Hi, we need a box that lets a guitarist play synthesizers. Their guitars already have a divided pickup with one signal per string, on a 24-pin plug. The box turns the six strings into MIDI and mixes the synth's stereo sound with the plain guitar. It's a rack unit: 19 inch, one unit high (44 mm panel, slots on 465 x 31.75 mm, 450 mm clear between the rack's rails), held at the front only. It also has to stand on a desk. Keep it under 4.5 kg and 320 mm front to back with everything that sticks out. Racks ride in vans, so allow for jolts of twice its weight, and plugs get shoved in with up to 50 N.

On stage people work it in the dark. They must call up any of 128 sounds by number, reach seven or eight edit pages with one press each, and step two values up and down. None of that should take more than 3 N. They need to read sound names of up to 14 letters and see the string level. Mains on and off must be at the front. At the back we need eight 6.35 mm jacks (two synth returns, three outputs, two foot switches, a pedal), two 5-pin MIDI sockets, the 6-pin socket for our foot controller with a switch to choose between it and MIDI in, the guitar's socket and a C14 mains inlet.

It runs on 230 V, at most 25 W, in racks at up to 40 °C, and must pass IEC 62368-1 with an earthed case. We expect 3,000 a year. Works cost has to stay under 250 euros and total tooling under 80,000, so spend tool money only where the numbers pay it back.

## Design

**What one rack unit allows**

1. *Height.* The panel is 44 mm high. The floor's underside lies 3.2 mm above the panel's lower edge, because a screw head and tooth washer need 2.4 + 0.4 = 2.8 mm. That leaves 39 mm between floor and lid, which drives most of the layout.

2. *Width.* The body is 428 mm wide. With a 2.5 mm angle, a washer and a screw head on each side it is 440.2 mm, inside the 450 mm opening.

3. *Load case.* I take the full 4.5 kg at mid-depth, 138 mm back. Twice the weight is 88 N, or 12.2 N·m: 6.1 N·m a side, and over the 31.75 mm slot pitch a pull of 192 N at each slot.

**Hanging 276 mm of box from its front edge**

4. *Steel angles behind the panel's ends.* The alternative is to hang the box from the 3 mm aluminium panel alone. Its slots are 34.5 mm outside the end of its flanges, so the stress is 6 x 192 x 34.5 / (22 x 3²) = 200 MPa, above the roughly 170 MPa yield of 6063-T6. Under plain weight the rear would also sag over 6 mm, into the unit below. The angle, 2.5 mm DC01, has a lever of 13.5 mm from slot to bend: 6 x 192 x 13.5 / (21.5 x 2.5²) = 116 MPa, against a yield of at least 140. In its side leg, though, the lever is 17.25 mm and the stress 148 MPa, which is too much. Sheet of 3 mm would bring that to 101 MPa; it isn't in the model yet. Three M4 screws a side carry this into the frame.

5. *A screwed frame.* Front chassis, two side rails and rear panel form a rectangle, all in 1 mm steel. The lid is a plain U that lifts off. Two 6 mm posts stand 0.4 and 1 mm below it, so that a hand on the lid doesn't press it onto the boards.

**Keeping mains away from the strings**

6. *Two bays.* A 2 mm aluminium rail divides the case. The main board, 313 x 244 mm, takes the wide left bay; transformer and power board take the right. The divider is also the heat sink for the three regulators (+5, +15 and -15 V), and its 28 mm top leg carries the edges of both boards.

7. *Boards face down on the rails.* With the lid off, their screws and the sockets' solder joints can be reached, and the sockets hang in the space below.

8. *A flat transformer.* A common EI 60 core with a 25 mm stack measures 25 + 2 x 10 = 45 mm over its coil, and doesn't fit in 39. A flat UI 39 of 25 VA is 31 mm high. It hangs through a window in its holder, 3.5 mm below the lid and 4.5 mm above the floor, with 0.5 mm film on both.

9. *The mains switch stays behind the transformer.* Behind the panel there is 20 mm to the chassis, and the switch body is 28 mm deep. At the front it would also bring mains beside the keys. So a 4 mm steel rod links the button to a latching switch on the transformer holder. It runs straight past the transformer, then cranks 20 mm across. Slit nylon joints push on by hand at both ends.

**Twenty-four switches in the dark**

10. *Layout.* Eight mode keys, twelve number keys and four value keys sit in two rows on a 15 mm pitch. Each works a 1.6 N tact switch with 0.25 mm of travel. Each value has one key for up and, below it, one for down. A single rocker over two switches, 9 mm from its middle, would need its own mould, and pressed at 4 mm it would take 1.6 x 9 / 4 = 3.6 N, above the 3 N allowed.

11. *One opening, 315.6 x 30.6 mm.* Separate holes would need bars between the keys; with 2 mm bars and 0.5 mm gaps a key shrinks to 12 mm. In one opening it is 14.6 mm. Moulded frames, clipped on the switch board, guide the skirts, and a lip on each key's outer edge keeps it behind the panel.

12. *A self-lit display.* A fluorescent display of 16 characters and a five-step LED bar sit behind a smoked window in the same opening. Seven mode keys have lamps.

13. *The panel must not pinch.* The opening leaves strips only 6.7 mm high. The panel's flanges are 36.4 mm apart, and the chassis is 36 mm plus 0.4 mm bosses under the upper screws. At these sizes tightening closes no gap and doesn't pull the strip down on the window, which has 0.2 mm; the tolerances of extrusion and folds are still to be added up against that.

**Where tool money goes**

- Front panel: aluminium extrusion, sawn, milled, drilled and painted. One die gives both flanges, thick enough for countersinks, and the rebate for the floor. The openings get 1.5 mm corners for the cutter.
- Covers, chassis, rear panel, holder, heat sink: punched, and folded where needed, without dedicated dies. Flanges that would meet at a corner stop short, and most M3 threads are drawn collars.
- Rack angles, side rails, board brackets: 6,000 to 12,000 a year, so they earn a stamping die. One angle and one rail serve both sides.
- Keys, frames, button: moulded ABS. Twenty-four key caps a set make 72,000 a year. Joints are flame-retardant nylon, the window acrylic.
- Push rod: steel wire, cut, cranked and zinc plated.
- Circuit boards: FR4, etched, drilled, fitted and soldered.
- Films, mask, cushion: steel-rule die.
- Bought: switches, display, transformer, regulators, sockets, fasteners, feet.

**Assembly, from the rear panel forward**

1. Solder the boards.
2. Fit earth stud and inlet to the rear panel, then the heat sink with the power board, then the side rails.
3. Screw on the transformer holder. Drive the mains switch's screws from the front while the transformer's place is empty, then fit the transformer from below.
4. Push on rear joint and rod. Slide in the main board; fit jack nuts and guitar socket.
5. Screw on the chassis; push on front joint and button.
6. Fit the switch board with its frames and keys, then the panel with its window.
7. Drop on the lid. Stick the feet on the floor, tuck its front edge into the panel's flange and screw it up. Add the rack angles.
8. Test earth and insulation.

**Check against the brief**

- Rack fit: met at the front; 44 mm without feet, slots on 465 x 31.75, 440.2 mm over the side screws against 450. The rear's sag is still to be calculated: its floor screws have only 0.4 mm to spare. On a desk it stands on four stick-on feet, which peel off for a rack.
- Depth: met; 288 mm against 320, from the button when off to the toggle's tip.
- Mass: 4.0 kg estimated against 4.5; to be weighed.
- Jolts: missed; the angles reach 148 MPa against 140 and must become 3 mm thick. Clinch nuts and frame are to be tested. The switch board may be strained behind the heavy display if the box is dropped; its bending has to be worked out.
- Plugs at 50 N: the rear panel gives about 0.3 mm by calculation; the DIN sockets bear on the main board alone, so their solder joints and the jacks' are to be tested.
- 3 N: a key takes 1.6 N at its middle; pressed at an edge it also rubs in its guide, which is to be tested.
- MIDI from the strings, sounds, edit pages and two stepped values: to be tested; the keys are provided, but the processor's program is still to be written.
- Mix of synth and guitar: to be tested on first samples.
- Names: met, 16 letters against 14. Reading them and the string level in the dark is to be tested.
- Sockets and front mains control: all provided; the guitar socket's contacts and the controller socket's pins are to be checked on samples.
- Power: rated 22 W; to be measured. The foot controller's current is to be confirmed.
- 40 °C: to be tested. The 1 mm floor slots pass little air, so much of the heat must leave through the case. How hot the regulators get must be calculated before release.
- IEC 62368-1: to be tested. Lid, floor and angles have tooth washers for earthing; the front panel has only its countersunk screws, so its earthing is to be measured. Paint under their heads would insulate it, so the countersinks are masked before painting.
- Cost: not costed, neither the 250 euros nor the 80,000 for tooling; quotes for moulds and dies must show that each pays for itself. Punched sheet, shared left and right parts and a single extrusion serve it.

Still open: the value keys feel like the number keys beside them, so for use in the dark their caps need a raised mark; the chassis bosses end 1.1 mm from the sheet's edge, which may bulge, and must then move back.

Trade-offs I accept: the window is held by tape; the lamp slots have no lenses; the lid is no shelf for heavy gear, since its middle post stands on a 0.8 mm floor. Its give under the push test of IEC 62368-1 needs a sum.

design.py (build123d, millimetres) builds the pieces and their assembly, and ends with product, the parts list, where each made piece names the folder of its shop programs. Its other words: bodies: what moves as one, the first standing still; joins: how the copies of a body hold; joints: a tree, each at 0 in the pose drawn; holds_by: the pair that keeps a setting, or hand, or load; followers: pushed along until they touch; cables: drawn only; order: each copy with the way it comes from, and how far; show: about six seconds of the product at work; yearly: how many are made in a year; spec: the ratings, loads, sizes and flows of such a product. Part 1 of 2:

FILE: design.py
"""Guitar-to-MIDI converter, one rack unit high. x runs across, y back from the panel's face, v up from half height."""
from math import hypot, radians, tan
from build123d import *

# Case
WIDTH, HEIGHT, DEPTH, BODY_W = 482, 44, 276, 428
FLOOR_T, SHEET, THICK = 0.8, 1, 2  # sheet gauges, each bent to an inside radius of its thickness
CHASSIS_V = 18  # the floor lies so high that its screws' heads stay within the rack unit
FLOOR_V, UNDERSIDE = -CHASSIS_V, -CHASSIS_V - FLOOR_T
FOOT_H = 6  # the feet peel off for a rack
MID = FOOT_H - UNDERSIDE
WALL, LID = BODY_W / 2 - SHEET, HEIGHT / 2 - SHEET  # inside faces of the top cover
SIDE = WALL - 0.3  # the frame's outside leaves room for the cover's coat and bends
M3, M4, CLEAR_M3, FLOAT_M3, CLEAR_M4, COLLAR_H = 3, 4, 3.4, 4, 4.5, 1.1  # screws and their holes
CLINCH_D, CLINCH_NUT_D, STUD_D, WASHER_T, SMALL_WASHER_T = 4.2, 5.4, 4, 0.5, 0.4  # pressed-in parts and tooth washers
TOP_SLOTS = (19, 2.5), 5, 13  # size, pitch and count
TOP_VENTS = [(105.5, 77), (105.5, 151), (185.5, 67)]
BOTTOM_SLOTS, BOTTOM_VENTS = ((19, 1), 3, 21), [(132, 190), (186, 67)]  # 1 wide under the supply, IEC 62368-1
FEET = [(x, y) for x in (-188, 188) for y in (28, 246)]

# Front panel and rack angles; the slots mate with a 19 inch rack, IEC 60297
PANEL_T, EDGE_R, MILL_R = 3, 0.5, 1.5
RACK_PITCH, RACK_SLOT = (465, 31.75), (11, 7)
FLANGE_L, FLANGE_Y, SINK_D = 396, 18, 6.8
BOSS_D, BOSS_H, PANEL_NUT = 7, 0.4, (6.3, 1.5)  # the upper screws clamp the panel on embossed bosses with M3 clinch nuts
FLANGE_V, LEAD_IN = CHASSIS_V + BOSS_H, 1  # the chassis seats on the lower flange, and its bosses on the upper
SEAT_Y, TUCK_Y, TUCK_V = 13, 14.5, UNDERSIDE - 0.4  # a rebate in the lower flange takes the floor's front edge
PANEL_SCREWS = [(x, 10) for x in (-187, 0, 187)]
EAR_H, EAR_Y, EAR_T = 43, 48, 2.5
EAR_SCREWS = [(15.5, -9), (15.5, 9), (40, 0)]  # y and v

# Frame
CHASSIS_Y, CHASSIS_LEG = 24, 19
REAR_Y, REAR_LEG = 272, 11
RAIL_L, RAIL_Y = REAR_Y - CHASSIS_Y, (REAR_Y + CHASSIS_Y) / 2
DECK_V, RAIL_LEG, RAIL_HOLE = 13, 10.5, 7
RAIL_X = SIDE - RAIL_HOLE
LID_SCREW = (2 * RAIL_Y - EAR_SCREWS[2][0], EAR_SCREWS[2][1])  # holds and earths the top cover
SIDE_SCREWS = EAR_SCREWS + [LID_SCREW]
DECK_Y = [RAIL_Y + y for y in (-110, -22, 22, 110)]
SINK_X, SINK_TOP, SINK_LEG, SINK_HOLE, SINK_MAIN = 118, 28, 16, 10, 22
RAILS_X, END_V = (-RAIL_X, SINK_X - SINK_HOLE, RAIL_X), (3, -8)
END_SCREWS = [(x, v) for x in RAILS_X for v in END_V]
RAIL_FLOOR_Y = [RAIL_Y + y for y in (-100, 0, 100)]
REAR_FLOOR_X, REAR_FLOOR_Y = (-180, -60, 60, 180), REAR_Y - 6
BOARD_POST, HOLDER_POST, LID_POST_H, SPACER_AF = (-52, 140), (153, 118), 6, 5.5  # spacers carry the main board's middle and the top cover
FLOOR_SCREWS = [(x, y) for x in RAILS_X for y in RAIL_FLOOR_Y] + [BOARD_POST]
EARTHING_SCREWS = [(x, REAR_FLOOR_Y) for x in REAR_FLOOR_X]  # of the bottom cover
BRACKET_W, BRACKET_LEGS, BRACKET_HOLE, FRONT_BRACKET_X = 9, (14, 18), 9, (-107, 30)
RELIEF = 3  # flanges stop this many thicknesses short of a corner
CABLE_X, CABLE_WINDOW, BUSH_AT, BUSH_D = -11, (64, 14), (245, -3), 16  # window and grommet let the plugs through

# Keys; heights are measured out from the switch board's face
PITCH, KEY, KEY_OUT, KEY_R, KEY_GAP = 15, 14.6, 1.5, 0.8, 0.5
MODE_X, MODE_COLUMNS, NUMBER_X, NUMBER_COLUMNS = -115, 4, 110, 8
LAMP_AT, LAMP_SLOT = (-2.7, 4.2), (3.5, 1.2)
PCB_T, STANDOFF_L = 1.6, 8
KEY_Y = CHASSIS_Y - STANDOFF_L - PCB_T
KEY_TOP = KEY_Y + KEY_OUT
SHOULDER_H, SKIRT_H, SKIRT, HOLLOW, FACE_T, POST, POST_BORE, ROOT_R = 9.8, 1, 13.6, 11.4, 1.6, 4.6, 2, 0.3
LIP_W, LIP_OUT, LIP_T = 10, 1.4, 1  # lips behind the panel keep keys and button in
STEM, STEM_H, STEM_GRIP, KEY_TRAVEL, TIGHT = 2.4, 7.3, 1.7, 0.25, 0.05  # 6 x 6 tact switch with a square stem
CELL, FRAME_H, HOOK_W, HOOK_L, BARB, SLIT, SLIT_H = 13.8, 9, 5, 4, 0.8, 1.8, 7
HOOK_PLAY, RAMP = 0.15, 0.25  # a ramp at the root of each barb takes up the board's tolerance
HOOK_V, CATCH_H = (PITCH + CELL) / 2, -PCB_T - RAMP
ROWS = (PITCH / 2, -PITCH / 2)
columns = lambda middle, count: [middle + (i - (count - 1) / 2) * PITCH for i in range(count)]
MODE_KEYS = [(x, v) for v in ROWS for x in columns(MODE_X, MODE_COLUMNS)]
UPPER_LAMP_KEYS, LOWER_LAMP_KEYS = MODE_KEYS[:MODE_COLUMNS - 1], MODE_KEYS[MODE_COLUMNS:]
LAMP_KEYS = UPPER_LAMP_KEYS + LOWER_LAMP_KEYS
PLAIN_KEYS = [MODE_KEYS[MODE_COLUMNS - 1]] + [(x, v) for v in ROWS for x in columns(NUMBER_X, NUMBER_COLUMNS)]  # the first two columns step the values
SWITCHES = LAMP_KEYS + PLAIN_KEYS
LAMPS = [(x + LAMP_AT[0], v + LAMP_AT[1]) for x, v in LAMP_KEYS]
HOOKS_X = [columns(x, n)[i] for x, n in ((MODE_X, MODE_COLUMNS), (NUMBER_X, NUMBER_COLUMNS)) for i in (0, -1)]

# Opening, window and displays
KEYS_FROM, KEYS_TO = MODE_X - MODE_COLUMNS * PITCH / 2, NUMBER_X + NUMBER_COLUMNS * PITCH / 2
OPENING_X, OPENING = (KEYS_FROM + KEYS_TO) / 2, (KEYS_TO - KEYS_FROM - PITCH + KEY + 2 * KEY_GAP, PITCH + KEY + 2 * KEY_GAP)
WINDOW_X, WINDOW = -17.5, (134.2, 30.2)
WINDOW_LIP, WINDOW_RIM, CUSHION = 2.5, 2, (96, 12, 1)
DISPLAY_X, DISPLAY, DIGITS, DIGIT_PITCH = -11, (106, 20.5, 8), 16, 5.7
METER_AT, METER, METER_PITCH = (-77, -1), (7, 22, 8), 4.2
MASK, MASK_T = (WINDOW[0] - 0.2, WINDOW[1] + WINDOW_LIP), 0.25  # black film on the window's rim hides the board from edge to edge
MASK_OPENINGS = [(METER_AT[0] - WINDOW_X, METER_AT[1], 6, 20), (DISPLAY_X - WINDOW_X, 1, DIGITS * DIGIT_PITCH + 2, 10)]

# Boards
KEY_BOARD_X, KEY_BOARD = 12.5, (337, 32)
KEY_BOARD_SCREWS = [(-151, 0), (-69, 0), (46, -5), (176, 0)]  # their heads keep clear of the display's glass and the key frames
KEY_BOARD_POST = (NUMBER_X + PITCH, 0)  # it only rests on this one
MAIN_AT, MAIN_BOARD = (-55.5, 149.5), (313, 244)
POWER_AT, POWER_BOARD = (157.5, 206), (109, 118)
BOARD_R, BOARD_HOLE, DECK_HOLE = 1, 3.2, 3.7  # the wider holes let a board bridge two rails
KEY_PLUG, MAIN_KEY_PLUG, MAIN_GUITAR_PLUG, MAIN_POWER_PLUG = (CABLE_X, 0), (CABLE_X, 45), (-80, 232), (72, 205)
OUT_PLUG, LOW_PLUG, PRIMARY_PLUG, MAINS_PLUG = (128, 250), (142, 152), (174, 182), (184, 254)

# Power button and its linkage; as drawn the switch is latched on
BUTTON_AT, BUTTON, BUTTON_OUT, BUTTON_L, BUTTON_WALL = (199.5, -7), (20, 15), 3.5, 12, 1.8
BUTTON_RANGE = [-2.5, 1.5]  # off, and pushed home to latch or let go
RIB_T, PEG, JOINT_D, JOINT_L, PEG_GRIP, ROD_GRIP, FRONT_JOINT_Y = 1.1, 3.3, 7.5, 18, 5, 6, 0
JAW_SLIT, JAW_ROOT = 1.2, 2.5  # slits run past the joints' sockets, so that they spring and go on by hand
SWITCH_X, SWITCH_Y, SWITCH_V, SWITCH_SCREWS, SWITCH_STEM = 183, 145, 5, 20, 12
ROD_D, ROD_PLAY, CRANK_Y, CRANK_R, CRANK_ANGLE = 4, 0.6, 96, 8, 45
REAR_JOINT_Y = SWITCH_Y - SWITCH_STEM + PEG_GRIP
ROD_FROM, ROD_TO = FRONT_JOINT_Y + JOINT_L - ROD_GRIP, REAR_JOINT_Y - JOINT_L + ROD_GRIP
CRANK = (SWITCH_X - BUTTON_AT[0], SWITCH_V - BUTTON_AT[1])

# Supply
CORE_AT, CORE, CORE_LIMB = (153, 70), (65, 39, 18), 13  # flat UI 39 core, with a coil on each limb that fills half the window
COILS, CORE_SCREWS, CORE_FOOT, CORE_FOOT_T = (3 * CORE_LIMB, 4 * CORE_LIMB, CORE[2] + CORE_LIMB), (54, 68), 11, 2
HOLDER_X, HOLDER_Y, HOLDER_FLANGE, HOLDER_LEGS = (103, 212), 27, (122, 199), (5.5, 17)  # a driver passes under the front leg to the switch's screws
REGULATOR_Y, REGULATOR_V, REGULATOR_T, REGULATOR_LEAD = (170, 195, 220), -7, 2.7, 2.75
FILMS_AT, FILM, FILM_R = [(176, 203), (151, 80)], (48, 108, 0.5), 3  # over and under the mains parts and the coils

# Rear sockets
JACK_X, PEDAL_X, JACK_V, JACK_D = (-1, -19, -120, -138, -156, -174, -192), -37, DECK_V - 8.1, 11.1  # for 6.35 plugs, IEC 60603-11
JACK_NOSE, JACK_L = 8.9, 24.3  # the plug stops on the nose, and its tip lies inside the body, on the last contact
MIDI_X, CONTROLLER_X, DIN_V, DIN_HOLE = (77, 53), 19, DECK_V - 10, 16  # for DIN plugs, IEC 60130-9
TOGGLE_X, TOGGLE_D, TOGGLE_THROW = 36, 6, 24
GUITAR_X, GUITAR_BODY, GUITAR_SCREWS, GUITAR_T = -78.5, (42, 14), 54, 1.5
INLET_AT, INLET_BODY, INLET_SCREWS, INLET_T = (152, -2), (27, 19.5), 40, 3  # IEC 60320 C14
EARTH_AT, LUG_T, SOCKET_PLAY = (190, -3), 0.8, 0.5

# Pins of the soldered parts: their diameter, and their places on the board from the part's origin
PIN_L, PIN_PLAY = 3, 0.25
KEY_PINS = 0.75, [(x, y) for y in (2.25, -2.25) for x in (-3.25, 3.25)]
LAMP_PINS = 0.55, [(-1.27, 0), (1.27, 0)]
METER_PINS = 0.55, [(x, i * METER_PITCH) for i in range(-2, 3) for x in (-1.27, 1.27)]
DISPLAY_PINS = 0.55, [((i - 16.5) * 2.54, -9.5) for i in range(34)]
JACK_PINS = 1.25, [(x, y) for y in (-4.25, -16.95) for x in (5.7, -5.7)]  # sleeve, its break contact, tip, its break contact
PEDAL_PINS = 1.25, JACK_PINS[1] + [(5.7, -10.6), (-5.7, -10.6)]
JACK_PEGS = [(1.75, [(5.7, -7.45), (-5.7, -7.45)]), (2.75, [(3.6, -13.8)])]  # unplated in the board; left off the jacks
MIDI_PINS = 1.05, [(7.5, -12.5), (0, -12.5), (-7.5, -12.5), (5, -15), (-5, -15), (-5, -3), (5, -3)]
CONTROLLER_PINS = 1.05, [MIDI_PINS[1][i] for i in (0, 3, 1, 4, 2)] + [(0, -15.4)] + MIDI_PINS[1][5:]  # 1 to 5 in turn round the arc, 6 in the middle, shell
TOGGLE_PINS = 0.95, [(0, -4), (0, -8), (0, -12)]
MAINS_PINS = 1.25, [(0, 8), (0, 22)]
REGULATOR_PINS = 0.85, [(REGULATOR_LEAD, y) for y in (2.54, 0, -2.54)]  # pin 1 is rearmost, with the tab toward the heat sink

pair = lambda middle, apart: (middle - apart / 2, middle + apart / 2)
REAR_BRACKET_X = pair(GUITAR_X, GUITAR_SCREWS)
MAIN_SCREWS = ([(x, y) for x in (-RAIL_X, SINK_X - SINK_MAIN) for y in DECK_Y[:2] + DECK_Y[3:]]
               + [(x, CHASSIS_Y + BRACKET_HOLE) for x in FRONT_BRACKET_X] + [(x, REAR_Y - BRACKET_HOLE) for x in REAR_BRACKET_X])
GROUND_SCREW = (-RAIL_X, DECK_Y[3])  # bonds the circuit's ground to the bare, earthed rail
HOLDER_SCREWS = [(x, y) for x in RAILS_X[1:] for y in DECK_Y[:2]]
POWER_SCREWS = [(x, y) for x in RAILS_X[1:] for y in DECK_Y[2:]]
ON = (Align.CENTER, Align.CENTER, Align.MIN)
UNDER = (Align.CENTER, Align.CENTER, Align.MAX)


# Features that many pieces share

def folded(plane, outside, length, t=SHEET):
    """A strip folded along a line of points that runs anticlockwise round its outside."""
    with BuildPart() as strip:
        with BuildSketch(plane):
            with BuildLine():
                FilletPolyline(*outside, radius=2 * t)
                offset(amount=t, side=Side.LEFT)
            make_face()
        extrude(amount=length / 2, both=True)
    return strip.part


def channel(plane, low, high, legs, length, t=SHEET):
    """A web from low to high along the plane's x, with a leg standing at each edge."""
    return folded(plane, [(low, legs[0]), (low, 0), (high, 0), (high, legs[1])], length, t)


def holes(direction, places, d, t=SHEET):
    """Holes into a face."""
    with Locations(*[Plane(p, z_dir=direction) for p in places]):
        Cylinder(d / 2, t, align=ON, mode=Mode.SUBTRACT)


def collars(direction, places, t=SHEET):
    """Collars tapped M3, pushed through from the outside of a sheet."""
    with Locations(*[Plane(p, z_dir=direction).offset(t) for p in places]):
        Cylinder((M3 + t) / 2, COLLAR_H, align=ON)
    holes(direction, places, M3, t + COLLAR_H)


def vents(v, t, fields, size, pitch, count):
    with BuildSketch(Plane.XY.offset(v)) as slots:
        with Locations(*fields), GridLocations(0, pitch, 1, count):
            SlotOverall(*size)
    extrude(slots.sketch, t, mode=Mode.SUBTRACT)


def drafted(size, start, end, r=0, draft=0.5, places=((0, 0),), mode=Mode.ADD):
    """Moulded blocks or pockets of one size at start, narrowing toward end."""
    with BuildSketch(Plane.XY.offset(start)) as section:
        with Locations(*places):
            RectangleRounded(*size, r) if r else Rectangle(*size)
    extrude(section.sketch, end - start, taper=draft, mode=mode)


# Case

LOWER_FLANGE = [(PANEL_T, -LID), (FLANGE_Y, -LID), (FLANGE_Y, TUCK_V), (SEAT_Y + LEAD_IN, TUCK_V), (SEAT_Y, FLOOR_V), (PANEL_T, FLOOR_V)]
UPPER_FLANGE = [(PANEL_T, FLANGE_V), (FLANGE_Y - 2 * LEAD_IN, FLANGE_V), (FLANGE_Y, FLANGE_V + LEAD_IN), (FLANGE_Y, LID), (PANEL_T, LID)]
PANEL_SECTION = [(0, -HEIGHT / 2), (PANEL_T, -HEIGHT / 2), *LOWER_FLANGE, *UPPER_FLANGE, (PANEL_T, HEIGHT / 2), (0, HEIGHT / 2)]
BUTTON_OPENING = tuple(s + 2 * KEY_GAP for s in BUTTON)


def make_front_panel():
    with BuildPart() as panel:
        with BuildSketch(Plane.YZ) as section:
            Polygon(*PANEL_SECTION, align=None)
            fillet(section.vertices().group_by(Axis.X)[0], EDGE_R)
        extrude(amount=WIDTH / 2, both=True)
        with Locations((0, PANEL_T, 0)), GridLocations(WIDTH, 0, 2, 1):
            Box(WIDTH - FLANGE_L, FLANGE_Y, HEIGHT, align=(Align.CENTER, Align.MIN, Align.CENTER), mode=Mode.SUBTRACT)
        with BuildSketch(Plane.XZ):
            with Locations((OPENING_X, 0)):
                RectangleRounded(*OPENING, MILL_R)  # round corners
            with Locations(BUTTON_AT):
                RectangleRounded(*BUTTON_OPENING, MILL_R)
            with GridLocations(*RACK_PITCH, 2, 2):
                SlotOverall(*RACK_SLOT)
        extrude(amount=-PANEL_T, mode=Mode.SUBTRACT)
        with Locations(*[Plane((x, y, s * LID), z_dir=(0, 0, s)) for s in (1, -1) for x, y in PANEL_SCREWS]):
            CounterSinkHole(CLEAR_M3 / 2, SINK_D / 2, LID, counter_sink_angle=90)
    return panel.part


def make_top_cover():  # it drops on from above and rests on the flanges of both panels
    half = [(BODY_W / 2, UNDERSIDE), (BODY_W / 2, HEIGHT / 2)]
    with BuildPart() as cover:
        add(folded(Plane.XZ.offset(-(DEPTH + PANEL_T) / 2), half + [(-x, v) for x, v in half[::-1]], DEPTH - PANEL_T))
        vents(LID, SHEET, TOP_VENTS, *TOP_SLOTS)
        for s in (-1, 1):
            holes((s, 0, 0), [(s * WALL, y, v) for y, v in SIDE_SCREWS], CLEAR_M4)
    return cover.part


def make_bottom_cover():
    front, back = PANEL_T + SHEET, REAR_Y + SHEET
    with BuildPart() as cover:
        with Locations((0, (front + back) / 2)):
            Box(2 * (WALL - FLOOR_T), back - front, FLOOR_T, align=ON)
        Box(FLANGE_L + 2 * SHEET, 2 * TUCK_Y, FLOOR_T, align=ON, mode=Mode.SUBTRACT)
        vents(0, FLOOR_T, BOTTOM_VENTS, *BOTTOM_SLOTS)
        holes((0, 0, 1), [(x, y, 0) for x, y in FLOOR_SCREWS + EARTHING_SCREWS], FLOAT_M3)
    return cover.part


def make_rack_angle():
    with BuildPart() as angle:
        add(folded(Plane.XY, [(0, EAR_Y - PANEL_T), (0, 0), ((WIDTH - BODY_W) / 2, 0)], EAR_H, EAR_T))
        fillet(angle.edges().filter_by(Axis.X).group_by(Axis.Y)[-1] + angle.edges().filter_by(Axis.Y).group_by(Axis.X)[-1], EAR_T)
        with BuildSketch(Plane.XZ):
            with Locations(((RACK_PITCH[0] - BODY_W) / 2, 0)), GridLocations(0, RACK_PITCH[1], 1, 2):
                SlotOverall(*RACK_SLOT)
        extrude(amount=-EAR_T, mode=Mode.SUBTRACT)
        holes((1, 0, 0), [(0, y - PANEL_T, v) for y, v in EAR_SCREWS], CLEAR_M4, EAR_T)
    return angle.part


# Frame and films

def make_front_chassis():
    legs, relief = (CHASSIS_LEG, CHASSIS_LEG), 2 * RELIEF * SHEET
    with BuildPart() as chassis:
        add(channel(Plane((0, 0, 0), (0, 0, 1), (1, 0, 0)), -CHASSIS_V, CHASSIS_V, legs, 2 * SIDE - relief))
        add(channel(Plane.XY.rotated((180, 0, 0)), -SIDE, SIDE, legs, 2 * CHASSIS_V - relief))
        collars((0, 0, 1), [(x, y - CHASSIS_Y, -CHASSIS_V) for x, y in PANEL_SCREWS])
        for v, mode in ((CHASSIS_V, Mode.ADD), (CHASSIS_V - SHEET, Mode.SUBTRACT)):
            with Locations(*[(x, y - CHASSIS_Y, v) for x, y in PANEL_SCREWS]):
                Cone(BOSS_D / 2 + BOSS_H, BOSS_D / 2, BOSS_H, align=ON, mode=mode)
        holes((0, 0, -1), [(x, y - CHASSIS_Y, FLANGE_V) for x, y in PANEL_SCREWS], CLINCH_D)
        for s in (-1, 1):
            holes((-s, 0, 0), [(s * SIDE, y - CHASSIS_Y, v) for y, v in SIDE_SCREWS[:2]], CLINCH_NUT_D)
        with BuildSketch(Plane.XZ):
            with Locations(*END_SCREWS, *[(x, 0) for x in FRONT_BRACKET_X]):
                Circle(CLEAR_M3 / 2)
            with Locations(*KEY_BOARD_SCREWS, KEY_BOARD_POST):
                Circle(CLINCH_D / 2)
            with Locations(BUTTON_AT):
                Circle((ROD_D + ROD_PLAY) / 2)
            with Locations((CABLE_X, 0)):
                SlotOverall(*CABLE_WINDOW)
        extrude(amount=SHEET, mode=Mode.SUBTRACT)
    return chassis.part


def rail(legs, hole, t):
    """A channel along y with its web on x = 0, its legs toward -x, and a tapped tab at each end; the lower leg stops short of the rear panel's flange."""
    relief, tab = 2 * RELIEF * t, legs[0]
    with BuildPart() as part:
        add(channel(Plane((0, 0, 0), (0, 0, 1), (0, -1, 0)), FLOOR_V, DECK_V, legs, RAIL_L - relief, t))
        with Locations((0, 0, FLOOR_V)), GridLocations(0, RAIL_L, 1, 2):
            Box(2 * tab, 2 * REAR_LEG, relief, mode=Mode.SUBTRACT)
        add(channel(Plane((0, 0, (FLOOR_V + DECK_V) / 2), (0, 1, 0), (0, 0, 1)), -RAIL_L / 2, RAIL_L / 2, (tab, tab), DECK_V - FLOOR_V - relief, t))
        collars((0, 0, 1), [(-hole, y - RAIL_Y, FLOOR_V) for y in RAIL_FLOOR_Y], t=t)
        for s in (-1, 1):
            collars((0, -s, 0), [(-hole, s * RAIL_L / 2, v) for v in END_V], t=t)
        collars((0, 0, -1), [(-hole, y - RAIL_Y, DECK_V) for y in DECK_Y], t=t)
    return part.part

def make_side_rail():
    with BuildPart() as side:
        add(rail((RAIL_LEG, RAIL_LEG), RAIL_HOLE, SHEET))
        holes((-1, 0, 0), [(0, y - RAIL_Y, v) for y, v in SIDE_SCREWS[2:]], CLINCH_NUT_D)
    return side.part

def make_heat_sink():
    with BuildPart() as sink:
        add(rail((SINK_LEG, SINK_TOP), SINK_HOLE, THICK))
        collars((0, 0, -1), [(-SINK_MAIN, y - RAIL_Y, DECK_V) for x, y in MAIN_SCREWS if x == SINK_X - SINK_MAIN], t=THICK)
        collars((-1, 0, 0), [(0, y - RAIL_Y, REGULATOR_V) for y in REGULATOR_Y], t=THICK)
        holes((-1, 0, 0), [(0, BUSH_AT[0] - RAIL_Y, BUSH_AT[1])], BUSH_D, THICK)
    return sink.part


def make_rear_panel():
    with BuildPart() as panel:
        add(channel(Plane((0, 0, 0), (0, 0, 1), (1, 0, 0)), FLOOR_V, LID, (REAR_LEG, REAR_LEG), 2 * (WALL - SHEET)))
        collars((0, 0, 1), [(x, REAR_FLOOR_Y - REAR_Y - SHEET, FLOOR_V) for x in REAR_FLOOR_X])
        collars((0, -1, 0), [(x, 0, INLET_AT[1]) for x in pair(INLET_AT[0], INLET_SCREWS)])
        with BuildSketch(Plane.XZ):
            for places, d in ((END_SCREWS + [(x, 0) for x in REAR_BRACKET_X], CLEAR_M3), ([(x, DIN_V) for x in (*MIDI_X, CONTROLLER_X)], DIN_HOLE),
                              ([(x, JACK_V) for x in (*JACK_X, PEDAL_X)], JACK_D + SOCKET_PLAY), ([(TOGGLE_X, DIN_V)], TOGGLE_D + SOCKET_PLAY)):
                with Locations(*places):
                    Circle(d / 2)
            with Locations(EARTH_AT):
                Circle(STUD_D / 2)
            for place, (w, h) in (((GUITAR_X, 0), GUITAR_BODY), (INLET_AT, INLET_BODY)):
                with Locations(place):
                    Rectangle(w + SOCKET_PLAY, h + SOCKET_PLAY)
        extrude(amount=SHEET, mode=Mode.SUBTRACT)
    return panel.part


def make_transformer_holder():  # its rear flange is the mains switch's bracket
    (x0, y0), (left, right) = CORE_AT, HOLDER_FLANGE
    front, back = HOLDER_Y - y0, SWITCH_Y - y0
    with BuildPart() as holder:
        add(channel(Plane(((left + right) / 2 - x0, 0, 0), (0, 1, 0), (-1, 0, 0)), front, back, HOLDER_LEGS, right - left))
        with Locations((sum(HOLDER_X) / 2 - x0, (front + back) / 2)):
            Box(HOLDER_X[1] - HOLDER_X[0], back - front - 2 * RELIEF * SHEET, SHEET, align=UNDER)
        with BuildSketch():
            Rectangle(COILS[0] + 6, COILS[1] + 6)
            with GridLocations(*CORE_SCREWS, 2, 2):
                Circle(CLINCH_NUT_D / 2)
            with Locations(*[(x - x0, y - y0) for x, y in HOLDER_SCREWS]):
                Circle(FLOAT_M3 / 2)
        extrude(amount=-SHEET, mode=Mode.SUBTRACT)
        collars((0, 0, -1), [(HOLDER_POST[0] - x0, HOLDER_POST[1] - y0, 0)])
        v = SWITCH_V - DECK_V - SHEET
        holes((0, -1, 0), [(SWITCH_X - x0, back, v)], 2 * PEG)
        holes((0, -1, 0), [(x - x0, back, v) for x in pair(SWITCH_X, SWITCH_SCREWS)], CLEAR_M3)
    return holder.part


def make_board_bracket():
    with BuildPart() as bracket:
        add(folded(Plane.YZ, [(BRACKET_LEGS[0], 0), (0, 0), (0, -BRACKET_LEGS[1])], BRACKET_W))
        fillet(bracket.edges().filter_by(Axis.Z).group_by(Axis.Y)[-1] + bracket.edges().filter_by(Axis.Y).group_by(Axis.Z)[0], SHEET)
        collars((0, 0, -1), [(0, BRACKET_HOLE, 0)])
        collars((0, 1, 0), [(0, 0, -DECK_V)])
    return bracket.part


def pad(w, h, t):
    with BuildPart() as part:
        with BuildSketch():
            RectangleRounded(w, h, FILM_R)
        extrude(amount=t)
    return part.part


def make_insulating_sheet():
    return pad(*FILM)


def make_display_cushion():
    return pad(*CUSHION)


def make_display_mask():
    with BuildPart() as mask:
        with BuildSketch():
            RectangleRounded(*MASK, BOARD_R)
            for x, v, w, h in MASK_OPENINGS:
                with Locations((x, v)):
                    RectangleRounded(w, h, BOARD_R, mode=Mode.SUBTRACT)
        extrude(amount=MASK_T)
    return mask.part


# Mouldings and the push rod

def lips(edges, start):
    drafted((LIP_W, 2 * LIP_OUT), start, start + LIP_T, EDGE_R, 1, [(0, v) for v in edges])


def make_key():
    with BuildPart() as key:
        drafted((KEY, KEY), SHOULDER_H, KEY_TOP, KEY_R, 1)
        fillet(key.edges().group_by(Axis.Z)[-1], EDGE_R)
        drafted((SKIRT, SKIRT), SHOULDER_H, SKIRT_H, KEY_R)
        drafted((HOLLOW, HOLLOW), SKIRT_H, KEY_TOP - FACE_T, EDGE_R, mode=Mode.SUBTRACT)
        fillet(key.faces().filter_by(Plane.XY).sort_by(Axis.Z)[-2].edges(), ROOT_R)
        lips([KEY / 2], SHOULDER_H)
        drafted((POST, POST), KEY_TOP - FACE_T, STEM_H - STEM_GRIP, KEY_R)
        holes((0, 0, 1), [(0, 0, STEM_H)], POST_BORE, KEY_TOP - FACE_T - STEM_H)
        with Locations((0, 0, STEM_H)):
            Box(STEM - TIGHT, STEM - TIGHT, STEM_GRIP, align=UNDER, mode=Mode.SUBTRACT)
    return key.part


def make_lamp_key(slot=LAMP_AT):
    with BuildPart() as key:
        add(make_key())
        drafted(LAMP_SLOT, KEY_TOP, KEY_TOP - FACE_T, places=[slot], mode=Mode.SUBTRACT)
    return key.part


def make_lower_lamp_key():  # it is fitted with its lip down
    return make_lamp_key((-LAMP_AT[0], -LAMP_AT[1]))


def key_frame(count):
    """A grid that guides the skirts, with four hooks for the board's edges."""
    wall, xs = PITCH - CELL, columns(0, count)
    tip, ledge, root = HOOK_V - BARB, HOOK_V - HOOK_PLAY - RAMP, HOOK_V + 0.3
    hooks = [(x, s * (HOOK_V + wall / 2)) for x in (xs[0], xs[-1]) for s in (-1, 1)]
    with BuildPart() as frame:
        drafted((count * PITCH + wall, 2 * PITCH + wall), 0, FRAME_H, KEY_R)
        drafted((CELL, CELL), 0, FRAME_H, EDGE_R, -0.5, [(x, v) for x in xs for v in ROWS], Mode.SUBTRACT)
        drafted((SLIT, 2 * wall), 0, SLIT_H, draft=3, places=[(u, y) for x, y in hooks for u in pair(x, HOOK_W + SLIT)], mode=Mode.SUBTRACT)
        drafted((HOOK_W, wall), 0, -HOOK_L, places=hooks)
        for x in (xs[0], xs[-1]):
            with BuildSketch(Plane.YZ.offset(x)):
                Polygon((ledge, CATCH_H), (tip, CATCH_H), (tip, CATCH_H - 0.4), (root, -HOOK_L), (root, CATCH_H + root - ledge), align=None)
                mirror(about=Plane.YZ)
            extrude(amount=HOOK_W / 2 - 0.5, both=True)
    return frame.part


def make_mode_frame():
    return key_frame(MODE_COLUMNS)


def make_number_frame():
    return key_frame(NUMBER_COLUMNS)


def make_window():
    w, h = WINDOW
    with BuildPart() as window:
        drafted(WINDOW, 0, PANEL_T, EDGE_R, 1)
        drafted((w, h + 2 * WINDOW_LIP), 0, -FACE_T, EDGE_R, 1)
        drafted((w - 2 * WINDOW_RIM, h - 2 * WINDOW_RIM), -FACE_T, 0, EDGE_R, 3, mode=Mode.SUBTRACT)
    return window.part


def make_power_button():
    with BuildPart() as button:
        drafted(BUTTON, -BUTTON_L, 0, 1)
        fillet(button.edges().group_by(Axis.Z)[-1], EDGE_R)
        drafted([s - 2 * BUTTON_WALL for s in BUTTON], -BUTTON_L, -BUTTON_WALL, EDGE_R, mode=Mode.SUBTRACT)
        fillet(button.faces().filter_by(Plane.XY).sort_by(Axis.Z)[-2].edges(), ROOT_R)
        lips(pair(0, BUTTON[1]), -BUTTON_L)
        for rib in ((JOINT_D, RIB_T), (RIB_T, JOINT_D)):
            drafted(rib, -BUTTON_WALL, -BUTTON_OUT - FRONT_JOINT_Y)
        with Locations((0, 0, -BUTTON_OUT - FRONT_JOINT_Y)), PolarLocations(0, 2, angular_range=180):
            Box(PEG, RIB_T - 0.1, PEG_GRIP, align=UNDER)
    return button.part


def make_rod_joint():
    with BuildPart() as joint:
        for length in (JOINT_L / 2, -JOINT_L / 2):
            with BuildSketch(Plane.XY.offset(-JOINT_L / 2)):
                Circle(JOINT_D / 2)
            extrude(amount=length, taper=1)
        Box(PEG - 2 * TIGHT, PEG - 2 * TIGHT, PEG_GRIP, align=UNDER, mode=Mode.SUBTRACT)
        holes((0, 0, 1), [(0, 0, -JOINT_L)], ROD_D - 2 * TIGHT, ROD_GRIP)
        chamfer(joint.faces().sort_by(Axis.Z)[0].inner_wires()[0].edges() + joint.faces().sort_by(Axis.Z)[-1].inner_wires()[0].edges(), 0.4)
        for end, depth, angle in ((0, -PEG_GRIP - JAW_ROOT, 45), (-JOINT_L, ROD_GRIP + JAW_ROOT, -45)):
            with BuildSketch(Plane.XY.offset(end)):
                Rectangle(2 * JOINT_D, JAW_SLIT, rotation=angle)
            extrude(amount=depth, taper=0.5, mode=Mode.SUBTRACT)
    return joint.part


def make_push_rod():
    (x, v), start = CRANK, CRANK_Y - ROD_FROM
    with BuildPart() as rod:
        with BuildLine():
            FilletPolyline((0, 0, 0), (0, start, 0), (x, start + hypot(x, v) / tan(radians(CRANK_ANGLE)), v), (x, ROD_TO - ROD_FROM, v), radius=CRANK_R)
        with BuildSketch(Plane.XZ):
            Circle(ROD_D / 2)
        sweep()
    return rod.part


# Bare boards

def board(middle, size, screws, hole, parts, flip=1, notches=()):
    """parts: pairs of pins and places; notches: x, v and width; flip is -1 on a board that hangs face down."""
    local = lambda places, u=0, w=0: [(x + u - middle[0], flip * (y + w - middle[1])) for x, y in places]
    with BuildPart() as pcb:
        with BuildSketch():
            RectangleRounded(*size, BOARD_R)
            with Locations(*local(screws)):
                Circle(hole / 2, mode=Mode.SUBTRACT)
            for (d, pins), places in parts:
                with Locations(*[p for pin in pins for p in local(places, *pin)]):
                    Circle((d + PIN_PLAY) / 2, mode=Mode.SUBTRACT)
            for x, v, width in notches:
                with Locations(*local([(x, v)])):
                    RectangleRounded(width, 2 * (abs(v) - HOOK_V + HOOK_PLAY), EDGE_R, mode=Mode.SUBTRACT)
        extrude(amount=PCB_T)
    return pcb.part


def make_switch_board():
    parts = [(KEY_PINS, SWITCHES), (LAMP_PINS, LAMPS), (METER_PINS, [METER_AT]), (DISPLAY_PINS, [(DISPLAY_X, 0)])]
    gaps = [(x, HOOK_W + 0.4) for x in HOOKS_X] + [(PANEL_SCREWS[1][0], PANEL_NUT[0] + 2)]  # for the frames' hooks, and the chassis' middle nut and collar
    notches = [(x, v, width) for x, width in gaps for v in pair(0, KEY_BOARD[1])]
    return board((KEY_BOARD_X, 0), KEY_BOARD, KEY_BOARD_SCREWS, BOARD_HOLE, parts, 1, notches)


def make_main_board():
    sockets = [(JACK_PINS, JACK_X), (PEDAL_PINS, [PEDAL_X]), (MIDI_PINS, MIDI_X), (CONTROLLER_PINS, [CONTROLLER_X]), (TOGGLE_PINS, [TOGGLE_X])]
    sockets += [(pegs, (*JACK_X, PEDAL_X)) for pegs in JACK_PEGS]
    return board(MAIN_AT, MAIN_BOARD, MAIN_SCREWS + [BOARD_POST], DECK_HOLE, [(pins, [(x, REAR_Y) for x in xs]) for pins, xs in sockets], -1)


def make_power_board():
    parts = [(MAINS_PINS, [(SWITCH_X, SWITCH_Y)]), (REGULATOR_PINS, [(SINK_X, y) for y in REGULATOR_Y])]
    return board(POWER_AT, POWER_BOARD, POWER_SCREWS, DECK_HOLE, parts, -1)


# Bought parts, in their usual sizes

def block(w, h, start, end, x=0, y=0, mode=Mode.ADD):
    with Locations((x, y, (start + end) / 2)):
        Box(w, h, abs(end - start), mode=mode)


def disc(d, start, end, x=0, y=0, mode=Mode.ADD):
    with Locations((x, y, (start + end) / 2)):
        Cylinder(d / 2, abs(end - start), mode=mode)


def pins_down(pins, top=0):
    """Pins of a part that stands on its board."""
    d, places = pins
    with Locations(*[(x, y, -PIN_L) for x, y in places]):
        Cylinder(d / 2, PIN_L + top, align=ON)


def pins_up(pins, v):
    """Pins of a part that hangs under its board, with its axis at height v."""
    d, places = pins
    with Locations(*[Plane((x, DECK_V - v, -abs(y)), z_dir=(0, 1, 0)) for x, y in places]):
        Cylinder(d / 2, PIN_L, align=ON)


def make_key_switch():
    with BuildPart() as switch:
        block(6, 6, 0, 3.5)
        pins_down(KEY_PINS, 1.5)
        disc(4.6, 2 - KEY_TRAVEL, 3, mode=Mode.SUBTRACT)
        disc(3.6, 3, 3.5, mode=Mode.SUBTRACT)
    return switch.part


def make_key_stem():
    with BuildPart() as stem:
        disc(4.4, 2, 3)
        disc(3.5, 3, 5.5)
        block(STEM, STEM, 5.5, STEM_H)
    return stem.part


def make_lamp():
    with BuildPart() as lamp:
        block(4.6, 2, 0, 8)  # its spacer stands on the board, and sets its height and lean
        block(3.9, 1.8, 8, 13.5)
        pins_down(LAMP_PINS)
    return lamp.part


def make_level_meter():
    with BuildPart() as meter:
        Box(*METER, align=ON)
        pins_down(METER_PINS)
        for y in range(-2, 3):
            block(5, 2, METER[2] - 0.3, METER[2], 0, y * METER_PITCH, Mode.SUBTRACT)
    return meter.part


def make_display():
    with BuildPart() as display:
        Box(*DISPLAY, align=ON)
        with Locations((0, 0, -CUSHION[2])):
            pins_down(DISPLAY_PINS, CUSHION[2])
        with Locations((0, 1, DISPLAY[2])), GridLocations(DIGIT_PITCH, 0, DIGITS, 1):
            Box(4, 6, 0.2, align=UNDER, mode=Mode.SUBTRACT)
    return display.part


def make_mains_switch():
    off, home = BUTTON_RANGE
    with BuildPart() as switch:
        block(SWITCH_SCREWS + 7, 12, -2, 0)
        block(15, 2 * (DECK_V - SWITCH_V), -28, -2)
        pins_up(MAINS_PINS, SWITCH_V)
        block(PEG + 0.2, PEG + 0.2, -4, 0, mode=Mode.SUBTRACT)
        block(6.2, 6.2, -4, -8 + off - home, mode=Mode.SUBTRACT)
        for x in pair(0, SWITCH_SCREWS):
            disc(M3, -2, 0, x, mode=Mode.SUBTRACT)
    return switch.part


def make_mains_stem():
    slider = -4 + BUTTON_RANGE[0]
    with BuildPart() as stem:
        block(PEG, PEG, slider, SWITCH_STEM)
        block(6, 6, slider - 4, slider)
    return stem.part

def make_transformer():
    with BuildPart() as transformer:
        with BuildSketch(Plane.YZ), Locations((0, -CORE_FOOT_T - CORE[2] / 2)), GridLocations(COILS[1] / 2, 0, 2, 1):
            RectangleRounded(COILS[1] / 2, COILS[2], 5)
        extrude(amount=COILS[0] / 2, both=True)
        block(*CORE[:2], -CORE_FOOT_T - CORE[2], -CORE_FOOT_T)
        for x in pair(0, CORE_SCREWS[0]):
            block(CORE_FOOT, CORE_SCREWS[1] + CORE_FOOT, -CORE_FOOT_T, 0, x)
        with GridLocations(*CORE_SCREWS, 2, 2):
            Hole(CLEAR_M4 / 2)
    return transformer.part


def make_regulator():
    with BuildPart() as regulator:  # TO-220F, insulated
        block(10, 15.9, 0, REGULATOR_T, y=4.65)
        block(10, 9.2, 0, 4.6, y=8)
        with Locations(*[Plane((x, 12, z), z_dir=(0, 1, 0)) for z, x in REGULATOR_PINS[1]]):
            Cylinder(REGULATOR_PINS[0] / 2, DECK_V + PIN_L - REGULATOR_V - 12, align=ON)
        Hole(BOARD_HOLE / 2)
    return regulator.part


def make_jack(pins=JACK_PINS):
    with BuildPart() as jack:
        block(15.7, 2 * (DECK_V - JACK_V), -JACK_L, 0)
        disc(JACK_D, 0, JACK_NOSE)
        Hole(6.4 / 2)
        pins_up(pins, JACK_V)
    return jack.part


def hexagon(af, length, bore=0, stud=0):
    """A nut, or a spacer that is tapped through or has an M3 stud below."""
    with BuildPart() as part:
        with BuildSketch():
            RegularPolygon(af / 2, 6, major_radius=False, rotation=30)
        extrude(amount=length)
        Hole(bore / 2) if bore else disc(M3, -stud, 0)
    return part.part


def din_socket(spread, middle_pin, pins):
    with BuildPart() as socket:
        block(21, 2 * (DECK_V - DIN_V), -16, 0)
        pins_up(pins, DIN_V)
        with BuildSketch():
            Circle(6.9)
            Circle(5.9, mode=Mode.SUBTRACT)
            with Locations((0, -5.5)):
                Rectangle(2.4, 2.4)
            with PolarLocations(3.5, 5, 90 - spread / 2, spread, endpoint=True):
                Circle(0.75)
            if middle_pin:
                Circle(0.75)
        extrude(amount=-10, mode=Mode.SUBTRACT)
    return socket.part


def make_midi_socket():
    return din_socket(180, False, MIDI_PINS)


def make_controller_socket():
    return din_socket(240, True, CONTROLLER_PINS)


def make_toggle_switch():
    with BuildPart() as switch:
        block(7, 2 * (DECK_V - DIN_V), -13, 0)
        pins_up(TOGGLE_PINS, DIN_V)
        disc(TOGGLE_D, 0, 3)
        with Locations((0, 0, 1)):
            Sphere(2.05, mode=Mode.SUBTRACT)
        disc(3.6, 1, 3, mode=Mode.SUBTRACT)
    return switch.part


def make_toggle_lever():
    with BuildPart() as lever:
        Sphere(2)
        disc(2.6, 0, 9)
    return lever.part

def make_guitar_socket():
    w, h = GUITAR_BODY
    with BuildPart() as socket:
        block(GUITAR_SCREWS + 8, 21, 0, GUITAR_T)
        block(w, h, -16, 0)
        block(w + 4, h + 2, 0, 4)
        block(w + 1, h - 1, 0, 4, mode=Mode.SUBTRACT)
        with GridLocations(3.6, 3.6, 8, 3):
            Cylinder(0.75, 8, align=UNDER, mode=Mode.SUBTRACT)
        with GridLocations(GUITAR_SCREWS, 0, 2, 1):
            Hole(CLEAR_M3 / 2)
    return socket.part


def make_mains_inlet():
    with BuildPart() as inlet:
        block(INLET_SCREWS + 10, 22, 0, INLET_T)
        block(*INLET_BODY, -16, 0)
        with BuildSketch(Plane.XY.offset(INLET_T)) as mouth:
            Rectangle(24.4, 16.4)
            chamfer(mouth.vertices().group_by(Axis.Y)[-1], 4.5)
        extrude(amount=-17, mode=Mode.SUBTRACT)
        for x, y, tip in ((-7, -2, -2), (7, -2, -2), (0, 2, 1)):
            block(2, 4, -24, tip, x, y)
        with GridLocations(INLET_SCREWS, 0, 2, 1):
            Hole(CLEAR_M3 / 2)
    return inlet.part


def make_earth_lug():
    with BuildPart() as lug:
        disc(8, 0, LUG_T)
        block(4, 10, 0, LUG_T, y=6)
        Hole(4.3 / 2)
    return lug.part


def tooth_washer(d, bore, t):
    with BuildPart() as washer:
        disc(2 * d, 0, t)
        with PolarLocations(d, 8):
            Box(d / 2, 0.3 * d, 2, mode=Mode.SUBTRACT)
        Hole(bore / 2)
    return washer.part


def make_grommet():
    with BuildPart() as bush:
        disc(BUSH_D + 2, 0, 1.5)
        disc(BUSH_D, -THICK, 0)
        disc(BUSH_D + 2, -THICK - 1.5, -THICK)
        Hole(BUSH_D / 2 - 1.5)
    return bush.part


def screw(d, length, head_d, head_h):
    """ISO 7045 pan head with a cross recess."""
    with BuildPart() as part:
        disc(head_d, 0, head_h)
        fillet(part.edges().sort_by(Axis.Z)[-1], head_h / 2)
        disc(d, -length, 0)
        for size in ((d, d / 4), (d / 4, d)):
            block(*size, head_h / 2, head_h, mode=Mode.SUBTRACT)
    return part.part


def make_flat_screw():
    with BuildPart() as part:
        Cone(M3 / 2, 3.36, 1.86, align=UNDER)
        disc(M3, -6, 0)
    return part.part


def turned(*steps, bore=0):
    """A round standard part, from steps of diameter, start and end."""
    with BuildPart() as part:
        for step in steps:
            disc(*step)
        if bore:
            Hole(bore / 2)
    return part.part


# The way that a piece's z axis faces
UP, DOWN, FRONT, BACK, LEFT, RIGHT = Rot(), Rot(180, 0, 0), Rot(90, 0, 0), Rot(-90, 0, 180), Rot(0, -90, 0), Rot(0, 90, 90)
TURNED = Rot(0, 0, 180)
at = lambda x, y, v, facing=UP: Pos(x, y, MID + v) * facing
on_keys = lambda x, v=0: at(x, KEY_Y, v, FRONT)
in_row = lambda x, v: on_keys(x, v) * (UP if v > 0 else TURNED)
on_sides = lambda out, places: [at(s * out, y, v, facing) for s, facing in ((-1, LEFT), (1, RIGHT)) for y, v in places]
on_rear = lambda x, v, out=0: at(x, REAR_Y + out, v, BACK)

if __name__ == "__main__":
    key, lamp_key, key_switch, key_stem, lamp = make_key(), make_lamp_key(), make_key_switch(), make_key_stem(), make_lamp()
    side_rail, angle, bracket, joint, film = make_side_rail(), make_rack_angle(), make_board_bracket(), make_rod_joint(), make_insulating_sheet()
    lower_lamp_key, jack, jack_nut, midi, regulator = make_lower_lamp_key(), make_jack(), hexagon(14, 2.5, JACK_D), make_midi_socket(), make_regulator()
    short_m3, m3, long_m3 = [screw(M3, length, 5.6, 2.4) for length in (4, 6, 8)]
    short_m4, m4 = [screw(M4, length, 8, 3.1) for length in (6, 8)]
    flat, washer, small_washer = make_flat_screw(), tooth_washer(M4, 4.3, WASHER_T), tooth_washer(M3, 3.2, SMALL_WASHER_T)
    clinch_nut = turned((CLINCH_NUT_D, -0.9, 0), (7.9, 0, 2), bore=M4)
    panel_nut = turned((CLINCH_D, -0.9, 0), (PANEL_NUT[0], 0, PANEL_NUT[1]), bore=M3)
    standoff, foot = turned((CLINCH_D, 0, STANDOFF_L), bore=M3), turned((20, -FOOT_H, 0))
    lid_post = hexagon(SPACER_AF, LID_POST_H, stud=6)
    core_feet = [at(*CORE_AT, DECK_V) * p for p in GridLocations(*CORE_SCREWS, 2, 2)]
    assembly = Compound(children=[
        at(0, 0, 0) * make_front_panel(),  # Front panel-1
        at(0, 0, 0) * make_top_cover(),  # Top cover-1
        at(0, 0, UNDERSIDE) * make_bottom_cover(),  # Bottom cover-1
        at(-BODY_W / 2, PANEL_T, 0, Rot(0, 180, 0)) * angle,  # Rack angle-1
        at(BODY_W / 2, PANEL_T, 0) * angle,  # Rack angle-2
        at(0, CHASSIS_Y, 0) * make_front_chassis(),  # Front chassis-1
        at(-SIDE, RAIL_Y, 0, TURNED) * side_rail,  # Side rail-1
        at(SIDE, RAIL_Y, 0) * side_rail,  # Side rail-2
        at(SINK_X, RAIL_Y, 0) * make_heat_sink(),  # Heat sink-1
        at(0, REAR_Y + SHEET, 0) * make_rear_panel(),  # Rear panel-1
        at(*CORE_AT, DECK_V + SHEET) * make_transformer_holder(),  # Transformer holder-1
        *[at(x, CHASSIS_Y, DECK_V) * bracket for x in FRONT_BRACKET_X],  # Board bracket
        *[at(x, REAR_Y, DECK_V, TURNED) * bracket for x in REAR_BRACKET_X],  # Board bracket
        *[at(x, y, v) * film for v in (LID - FILM[2], FLOOR_V) for x, y in FILMS_AT],  # Insulating sheet
        at(WINDOW_X, PANEL_T, 0, FRONT) * make_window(),  # Window-1
        at(WINDOW_X, PANEL_T + FACE_T + MASK_T, 0, FRONT) * make_display_mask(),  # Display mask-1
        on_keys(MODE_X) * make_mode_frame(),  # Mode key frame-1
        on_keys(NUMBER_X) * make_number_frame(),  # Number key frame-1
        *[in_row(*p) * lamp_key for p in UPPER_LAMP_KEYS],  # Lamp key
        *[in_row(*p) * lower_lamp_key for p in LOWER_LAMP_KEYS],  # Lower lamp key
        *[in_row(*p) * key for p in PLAIN_KEYS],  # Key
        at(BUTTON_AT[0], -BUTTON_OUT, BUTTON_AT[1], FRONT) * make_power_button(),  # Power button-1
        at(BUTTON_AT[0], FRONT_JOINT_Y, BUTTON_AT[1], FRONT) * joint,  # Rod joint-1
        at(SWITCH_X, REAR_JOINT_Y, SWITCH_V, BACK) * joint,  # Rod joint-2
        at(BUTTON_AT[0], ROD_FROM, BUTTON_AT[1]) * make_push_rod(),  # Push rod-1
        at(KEY_BOARD_X, KEY_Y + PCB_T, 0, FRONT) * make_switch_board(),  # Switch board-1
        at(*MAIN_AT, DECK_V + PCB_T, DOWN) * make_main_board(),  # Main board-1
        at(*POWER_AT, DECK_V + PCB_T, DOWN) * make_power_board(),  # Power board-1
        *[on_keys(*p) * key_switch for p in SWITCHES],  # Key switch
        *[on_keys(*p) * key_stem for p in SWITCHES],  # Key stem
        *[on_keys(*p) * lamp for p in LAMPS],  # Key LED
        on_keys(*METER_AT) * make_level_meter(),  # Level meter-1
        on_keys(DISPLAY_X) * make_display_cushion(),  # Display cushion-1
        on_keys(DISPLAY_X) * Pos(0, 0, CUSHION[2]) * make_display(),  # Display-1
        at(SWITCH_X, SWITCH_Y, SWITCH_V, FRONT) * make_mains_switch(),  # Mains switch-1
        at(SWITCH_X, SWITCH_Y, SWITCH_V, FRONT) * make_mains_stem(),  # Mains switch stem-1
        at(*CORE_AT, DECK_V) * make_transformer(),  # Transformer-1
        at(SINK_X, REGULATOR_Y[0], REGULATOR_V, RIGHT) * regulator,  # Logic regulator-1
        at(SINK_X, REGULATOR_Y[1], REGULATOR_V, RIGHT) * regulator,  # Plus regulator-1
        at(SINK_X, REGULATOR_Y[2], REGULATOR_V, RIGHT) * regulator,  # Minus regulator-1
        at(SINK_X, *BUSH_AT, RIGHT) * make_grommet(),  # Grommet-1
        *[on_rear(x, JACK_V) * jack for x in JACK_X],  # Jack
        on_rear(PEDAL_X, JACK_V) * make_jack(PEDAL_PINS),  # Pedal jack-1
        *[on_rear(x, JACK_V, SHEET) * jack_nut for x in (*JACK_X, PEDAL_X)],  # Jack nut
        *[on_rear(x, DIN_V) * midi for x in MIDI_X],  # MIDI socket
        on_rear(CONTROLLER_X, DIN_V) * make_controller_socket(),  # Controller socket-1
        on_rear(TOGGLE_X, DIN_V) * make_toggle_switch(),  # Toggle switch-1
        on_rear(TOGGLE_X, DIN_V, 1) * Rot(-TOGGLE_THROW / 2, 0, 0) * make_toggle_lever(),  # Toggle lever-1
        on_rear(GUITAR_X, 0, SHEET) * make_guitar_socket(),  # Guitar socket-1
        on_rear(*INLET_AT, SHEET) * make_mains_inlet(),  # Mains inlet-1
        on_rear(*EARTH_AT, SHEET) * DOWN * turned((STUD_D, 0, 8)),  # Earth stud-1
        on_rear(*EARTH_AT) * DOWN * washer,  # Tooth washer-1
        on_rear(*EARTH_AT, -WASHER_T) * DOWN * make_earth_lug(),  # Earth lug-1
        on_rear(*EARTH_AT, -WASHER_T - LUG_T) * DOWN * hexagon(7, 3.2, M4),  # Earth nut-1
        *[at(x, CHASSIS_Y, v, FRONT) * standoff for x, v in KEY_BOARD_SCREWS + [KEY_BOARD_POST]],  # Standoff
        at(*BOARD_POST, FLOOR_V) * hexagon(SPACER_AF, DECK_V - FLOOR_V, M3),  # Board post-1
        *[p * lid_post for p in (at(*BOARD_POST, DECK_V + PCB_T), at(*HOLDER_POST, DECK_V + SHEET))],  # Lid post
        *[at(x, y, UNDERSIDE) * foot for x, y in FEET],  # Foot
        *[at(x, CHASSIS_Y - SHEET, v, FRONT) * m3 for x, v in END_SCREWS + [(x, 0) for x in FRONT_BRACKET_X]],  # Chassis screw
        *[on_rear(x, v, SHEET) * small_washer for x, v in END_SCREWS],  # Rear washer
        *[on_rear(x, v, SHEET + SMALL_WASHER_T) * m3 for x, v in END_SCREWS],  # Rear screw
        *[on_rear(x, 0, SHEET + GUITAR_T) * m3 for x in REAR_BRACKET_X],  # Socket screw
        *[on_rear(x, INLET_AT[1], SHEET + INLET_T) * long_m3 for x in pair(INLET_AT[0], INLET_SCREWS)],  # Inlet screw
        at(*GROUND_SCREW, DECK_V + PCB_T) * small_washer,  # Ground washer-1
        *[at(*p, DECK_V + PCB_T + SMALL_WASHER_T * (p == GROUND_SCREW)) * m3 for p in MAIN_SCREWS],  # Main board screw
        *[at(x, y, DECK_V + PCB_T) * m3 for x, y in POWER_SCREWS],  # Power board screw
        *[on_keys(*p) * m3 for p in KEY_BOARD_SCREWS],  # Switch board screw
        *[at(x, y, DECK_V + SHEET) * m3 for x, y in HOLDER_SCREWS],  # Holder screw
        *[at(x, SWITCH_Y - SHEET, SWITCH_V, FRONT) * short_m3 for x in pair(SWITCH_X, SWITCH_SCREWS)],  # Switch screw
        *[at(SINK_X + REGULATOR_T, y, REGULATOR_V, RIGHT) * long_m3 for y in REGULATOR_Y],  # Regulator screw
        *[at(x, y, UNDERSIDE, DOWN) * m3 for x, y in FLOOR_SCREWS],  # Cover screw
        *[at(x, y, UNDERSIDE - SMALL_WASHER_T, DOWN) * m3 for x, y in EARTHING_SCREWS],  # Cover screw
        *[at(x, y, UNDERSIDE, DOWN) * small_washer for x, y in EARTHING_SCREWS],  # Cover washer
        *[at(x, y, v, facing) * flat for v, facing in ((LID, UP), (-LID, DOWN)) for x, y in PANEL_SCREWS],  # Panel screw
        *[at(x, y, FLANGE_V - SHEET, DOWN) * panel_nut for x, y in PANEL_SCREWS],  # Panel nut
        *[p * DOWN * clinch_nut for p in on_sides(SIDE - SHEET, SIDE_SCREWS)],  # Clinch nut
        *[p * Pos(0, 0, SHEET) * clinch_nut for p in core_feet],  # Clinch nut
        *[p * washer for p in on_sides(BODY_W / 2 + EAR_T, EAR_SCREWS) + on_sides(BODY_W / 2, [LID_SCREW])],  # Tooth washer
        *[p * DOWN * Pos(0, 0, CORE_FOOT_T) * washer for p in core_feet],  # Tooth washer
        *[p * DOWN * Pos(0, 0, CORE_FOOT_T + WASHER_T) * m4 for p in core_feet],  # Transformer screw
        *[p * m4 for p in on_sides(BODY_W / 2 + EAR_T + WASHER_T, EAR_SCREWS)],  # Angle screw
        *[p * short_m4 for p in on_sides(BODY_W / 2 + WASHER_T, [LID_SCREW])],  # Lid screw
    ])


def copies(name, count, first=1):
    return [f"{name}-{i}" for i in range(first, first + count)]


made = lambda folder, material, finish: {"folder": folder, "material": material, "finish": finish}
bought = lambda name, material, finish, grams, **more: {"bought": name, "material": material, "finish": finish, "grams": grams, **more}
tapped = lambda d, pitch, places, length: [{"male": False, "d": d, "pitch": pitch, "from": [x, y, 0], "to": [x, y, length]} for x, y in places]
put = lambda names, way, travel=40: {"put": names, "from": way, "travel": travel}
point = lambda x, y, v: [x, y, MID + v]
wire = lambda d, colour, *places: {"d": d, "finish": f"{colour} plastic", "through": [["case", point(*p), way] for p, way in places]}
RISE, FALL, FORE, AFT, WEST, EAST = [0, 0, 1], [0, 0, -1], [0, -1, 0], [0, 1, 0], [-1, 0, 0], [1, 0, 0]
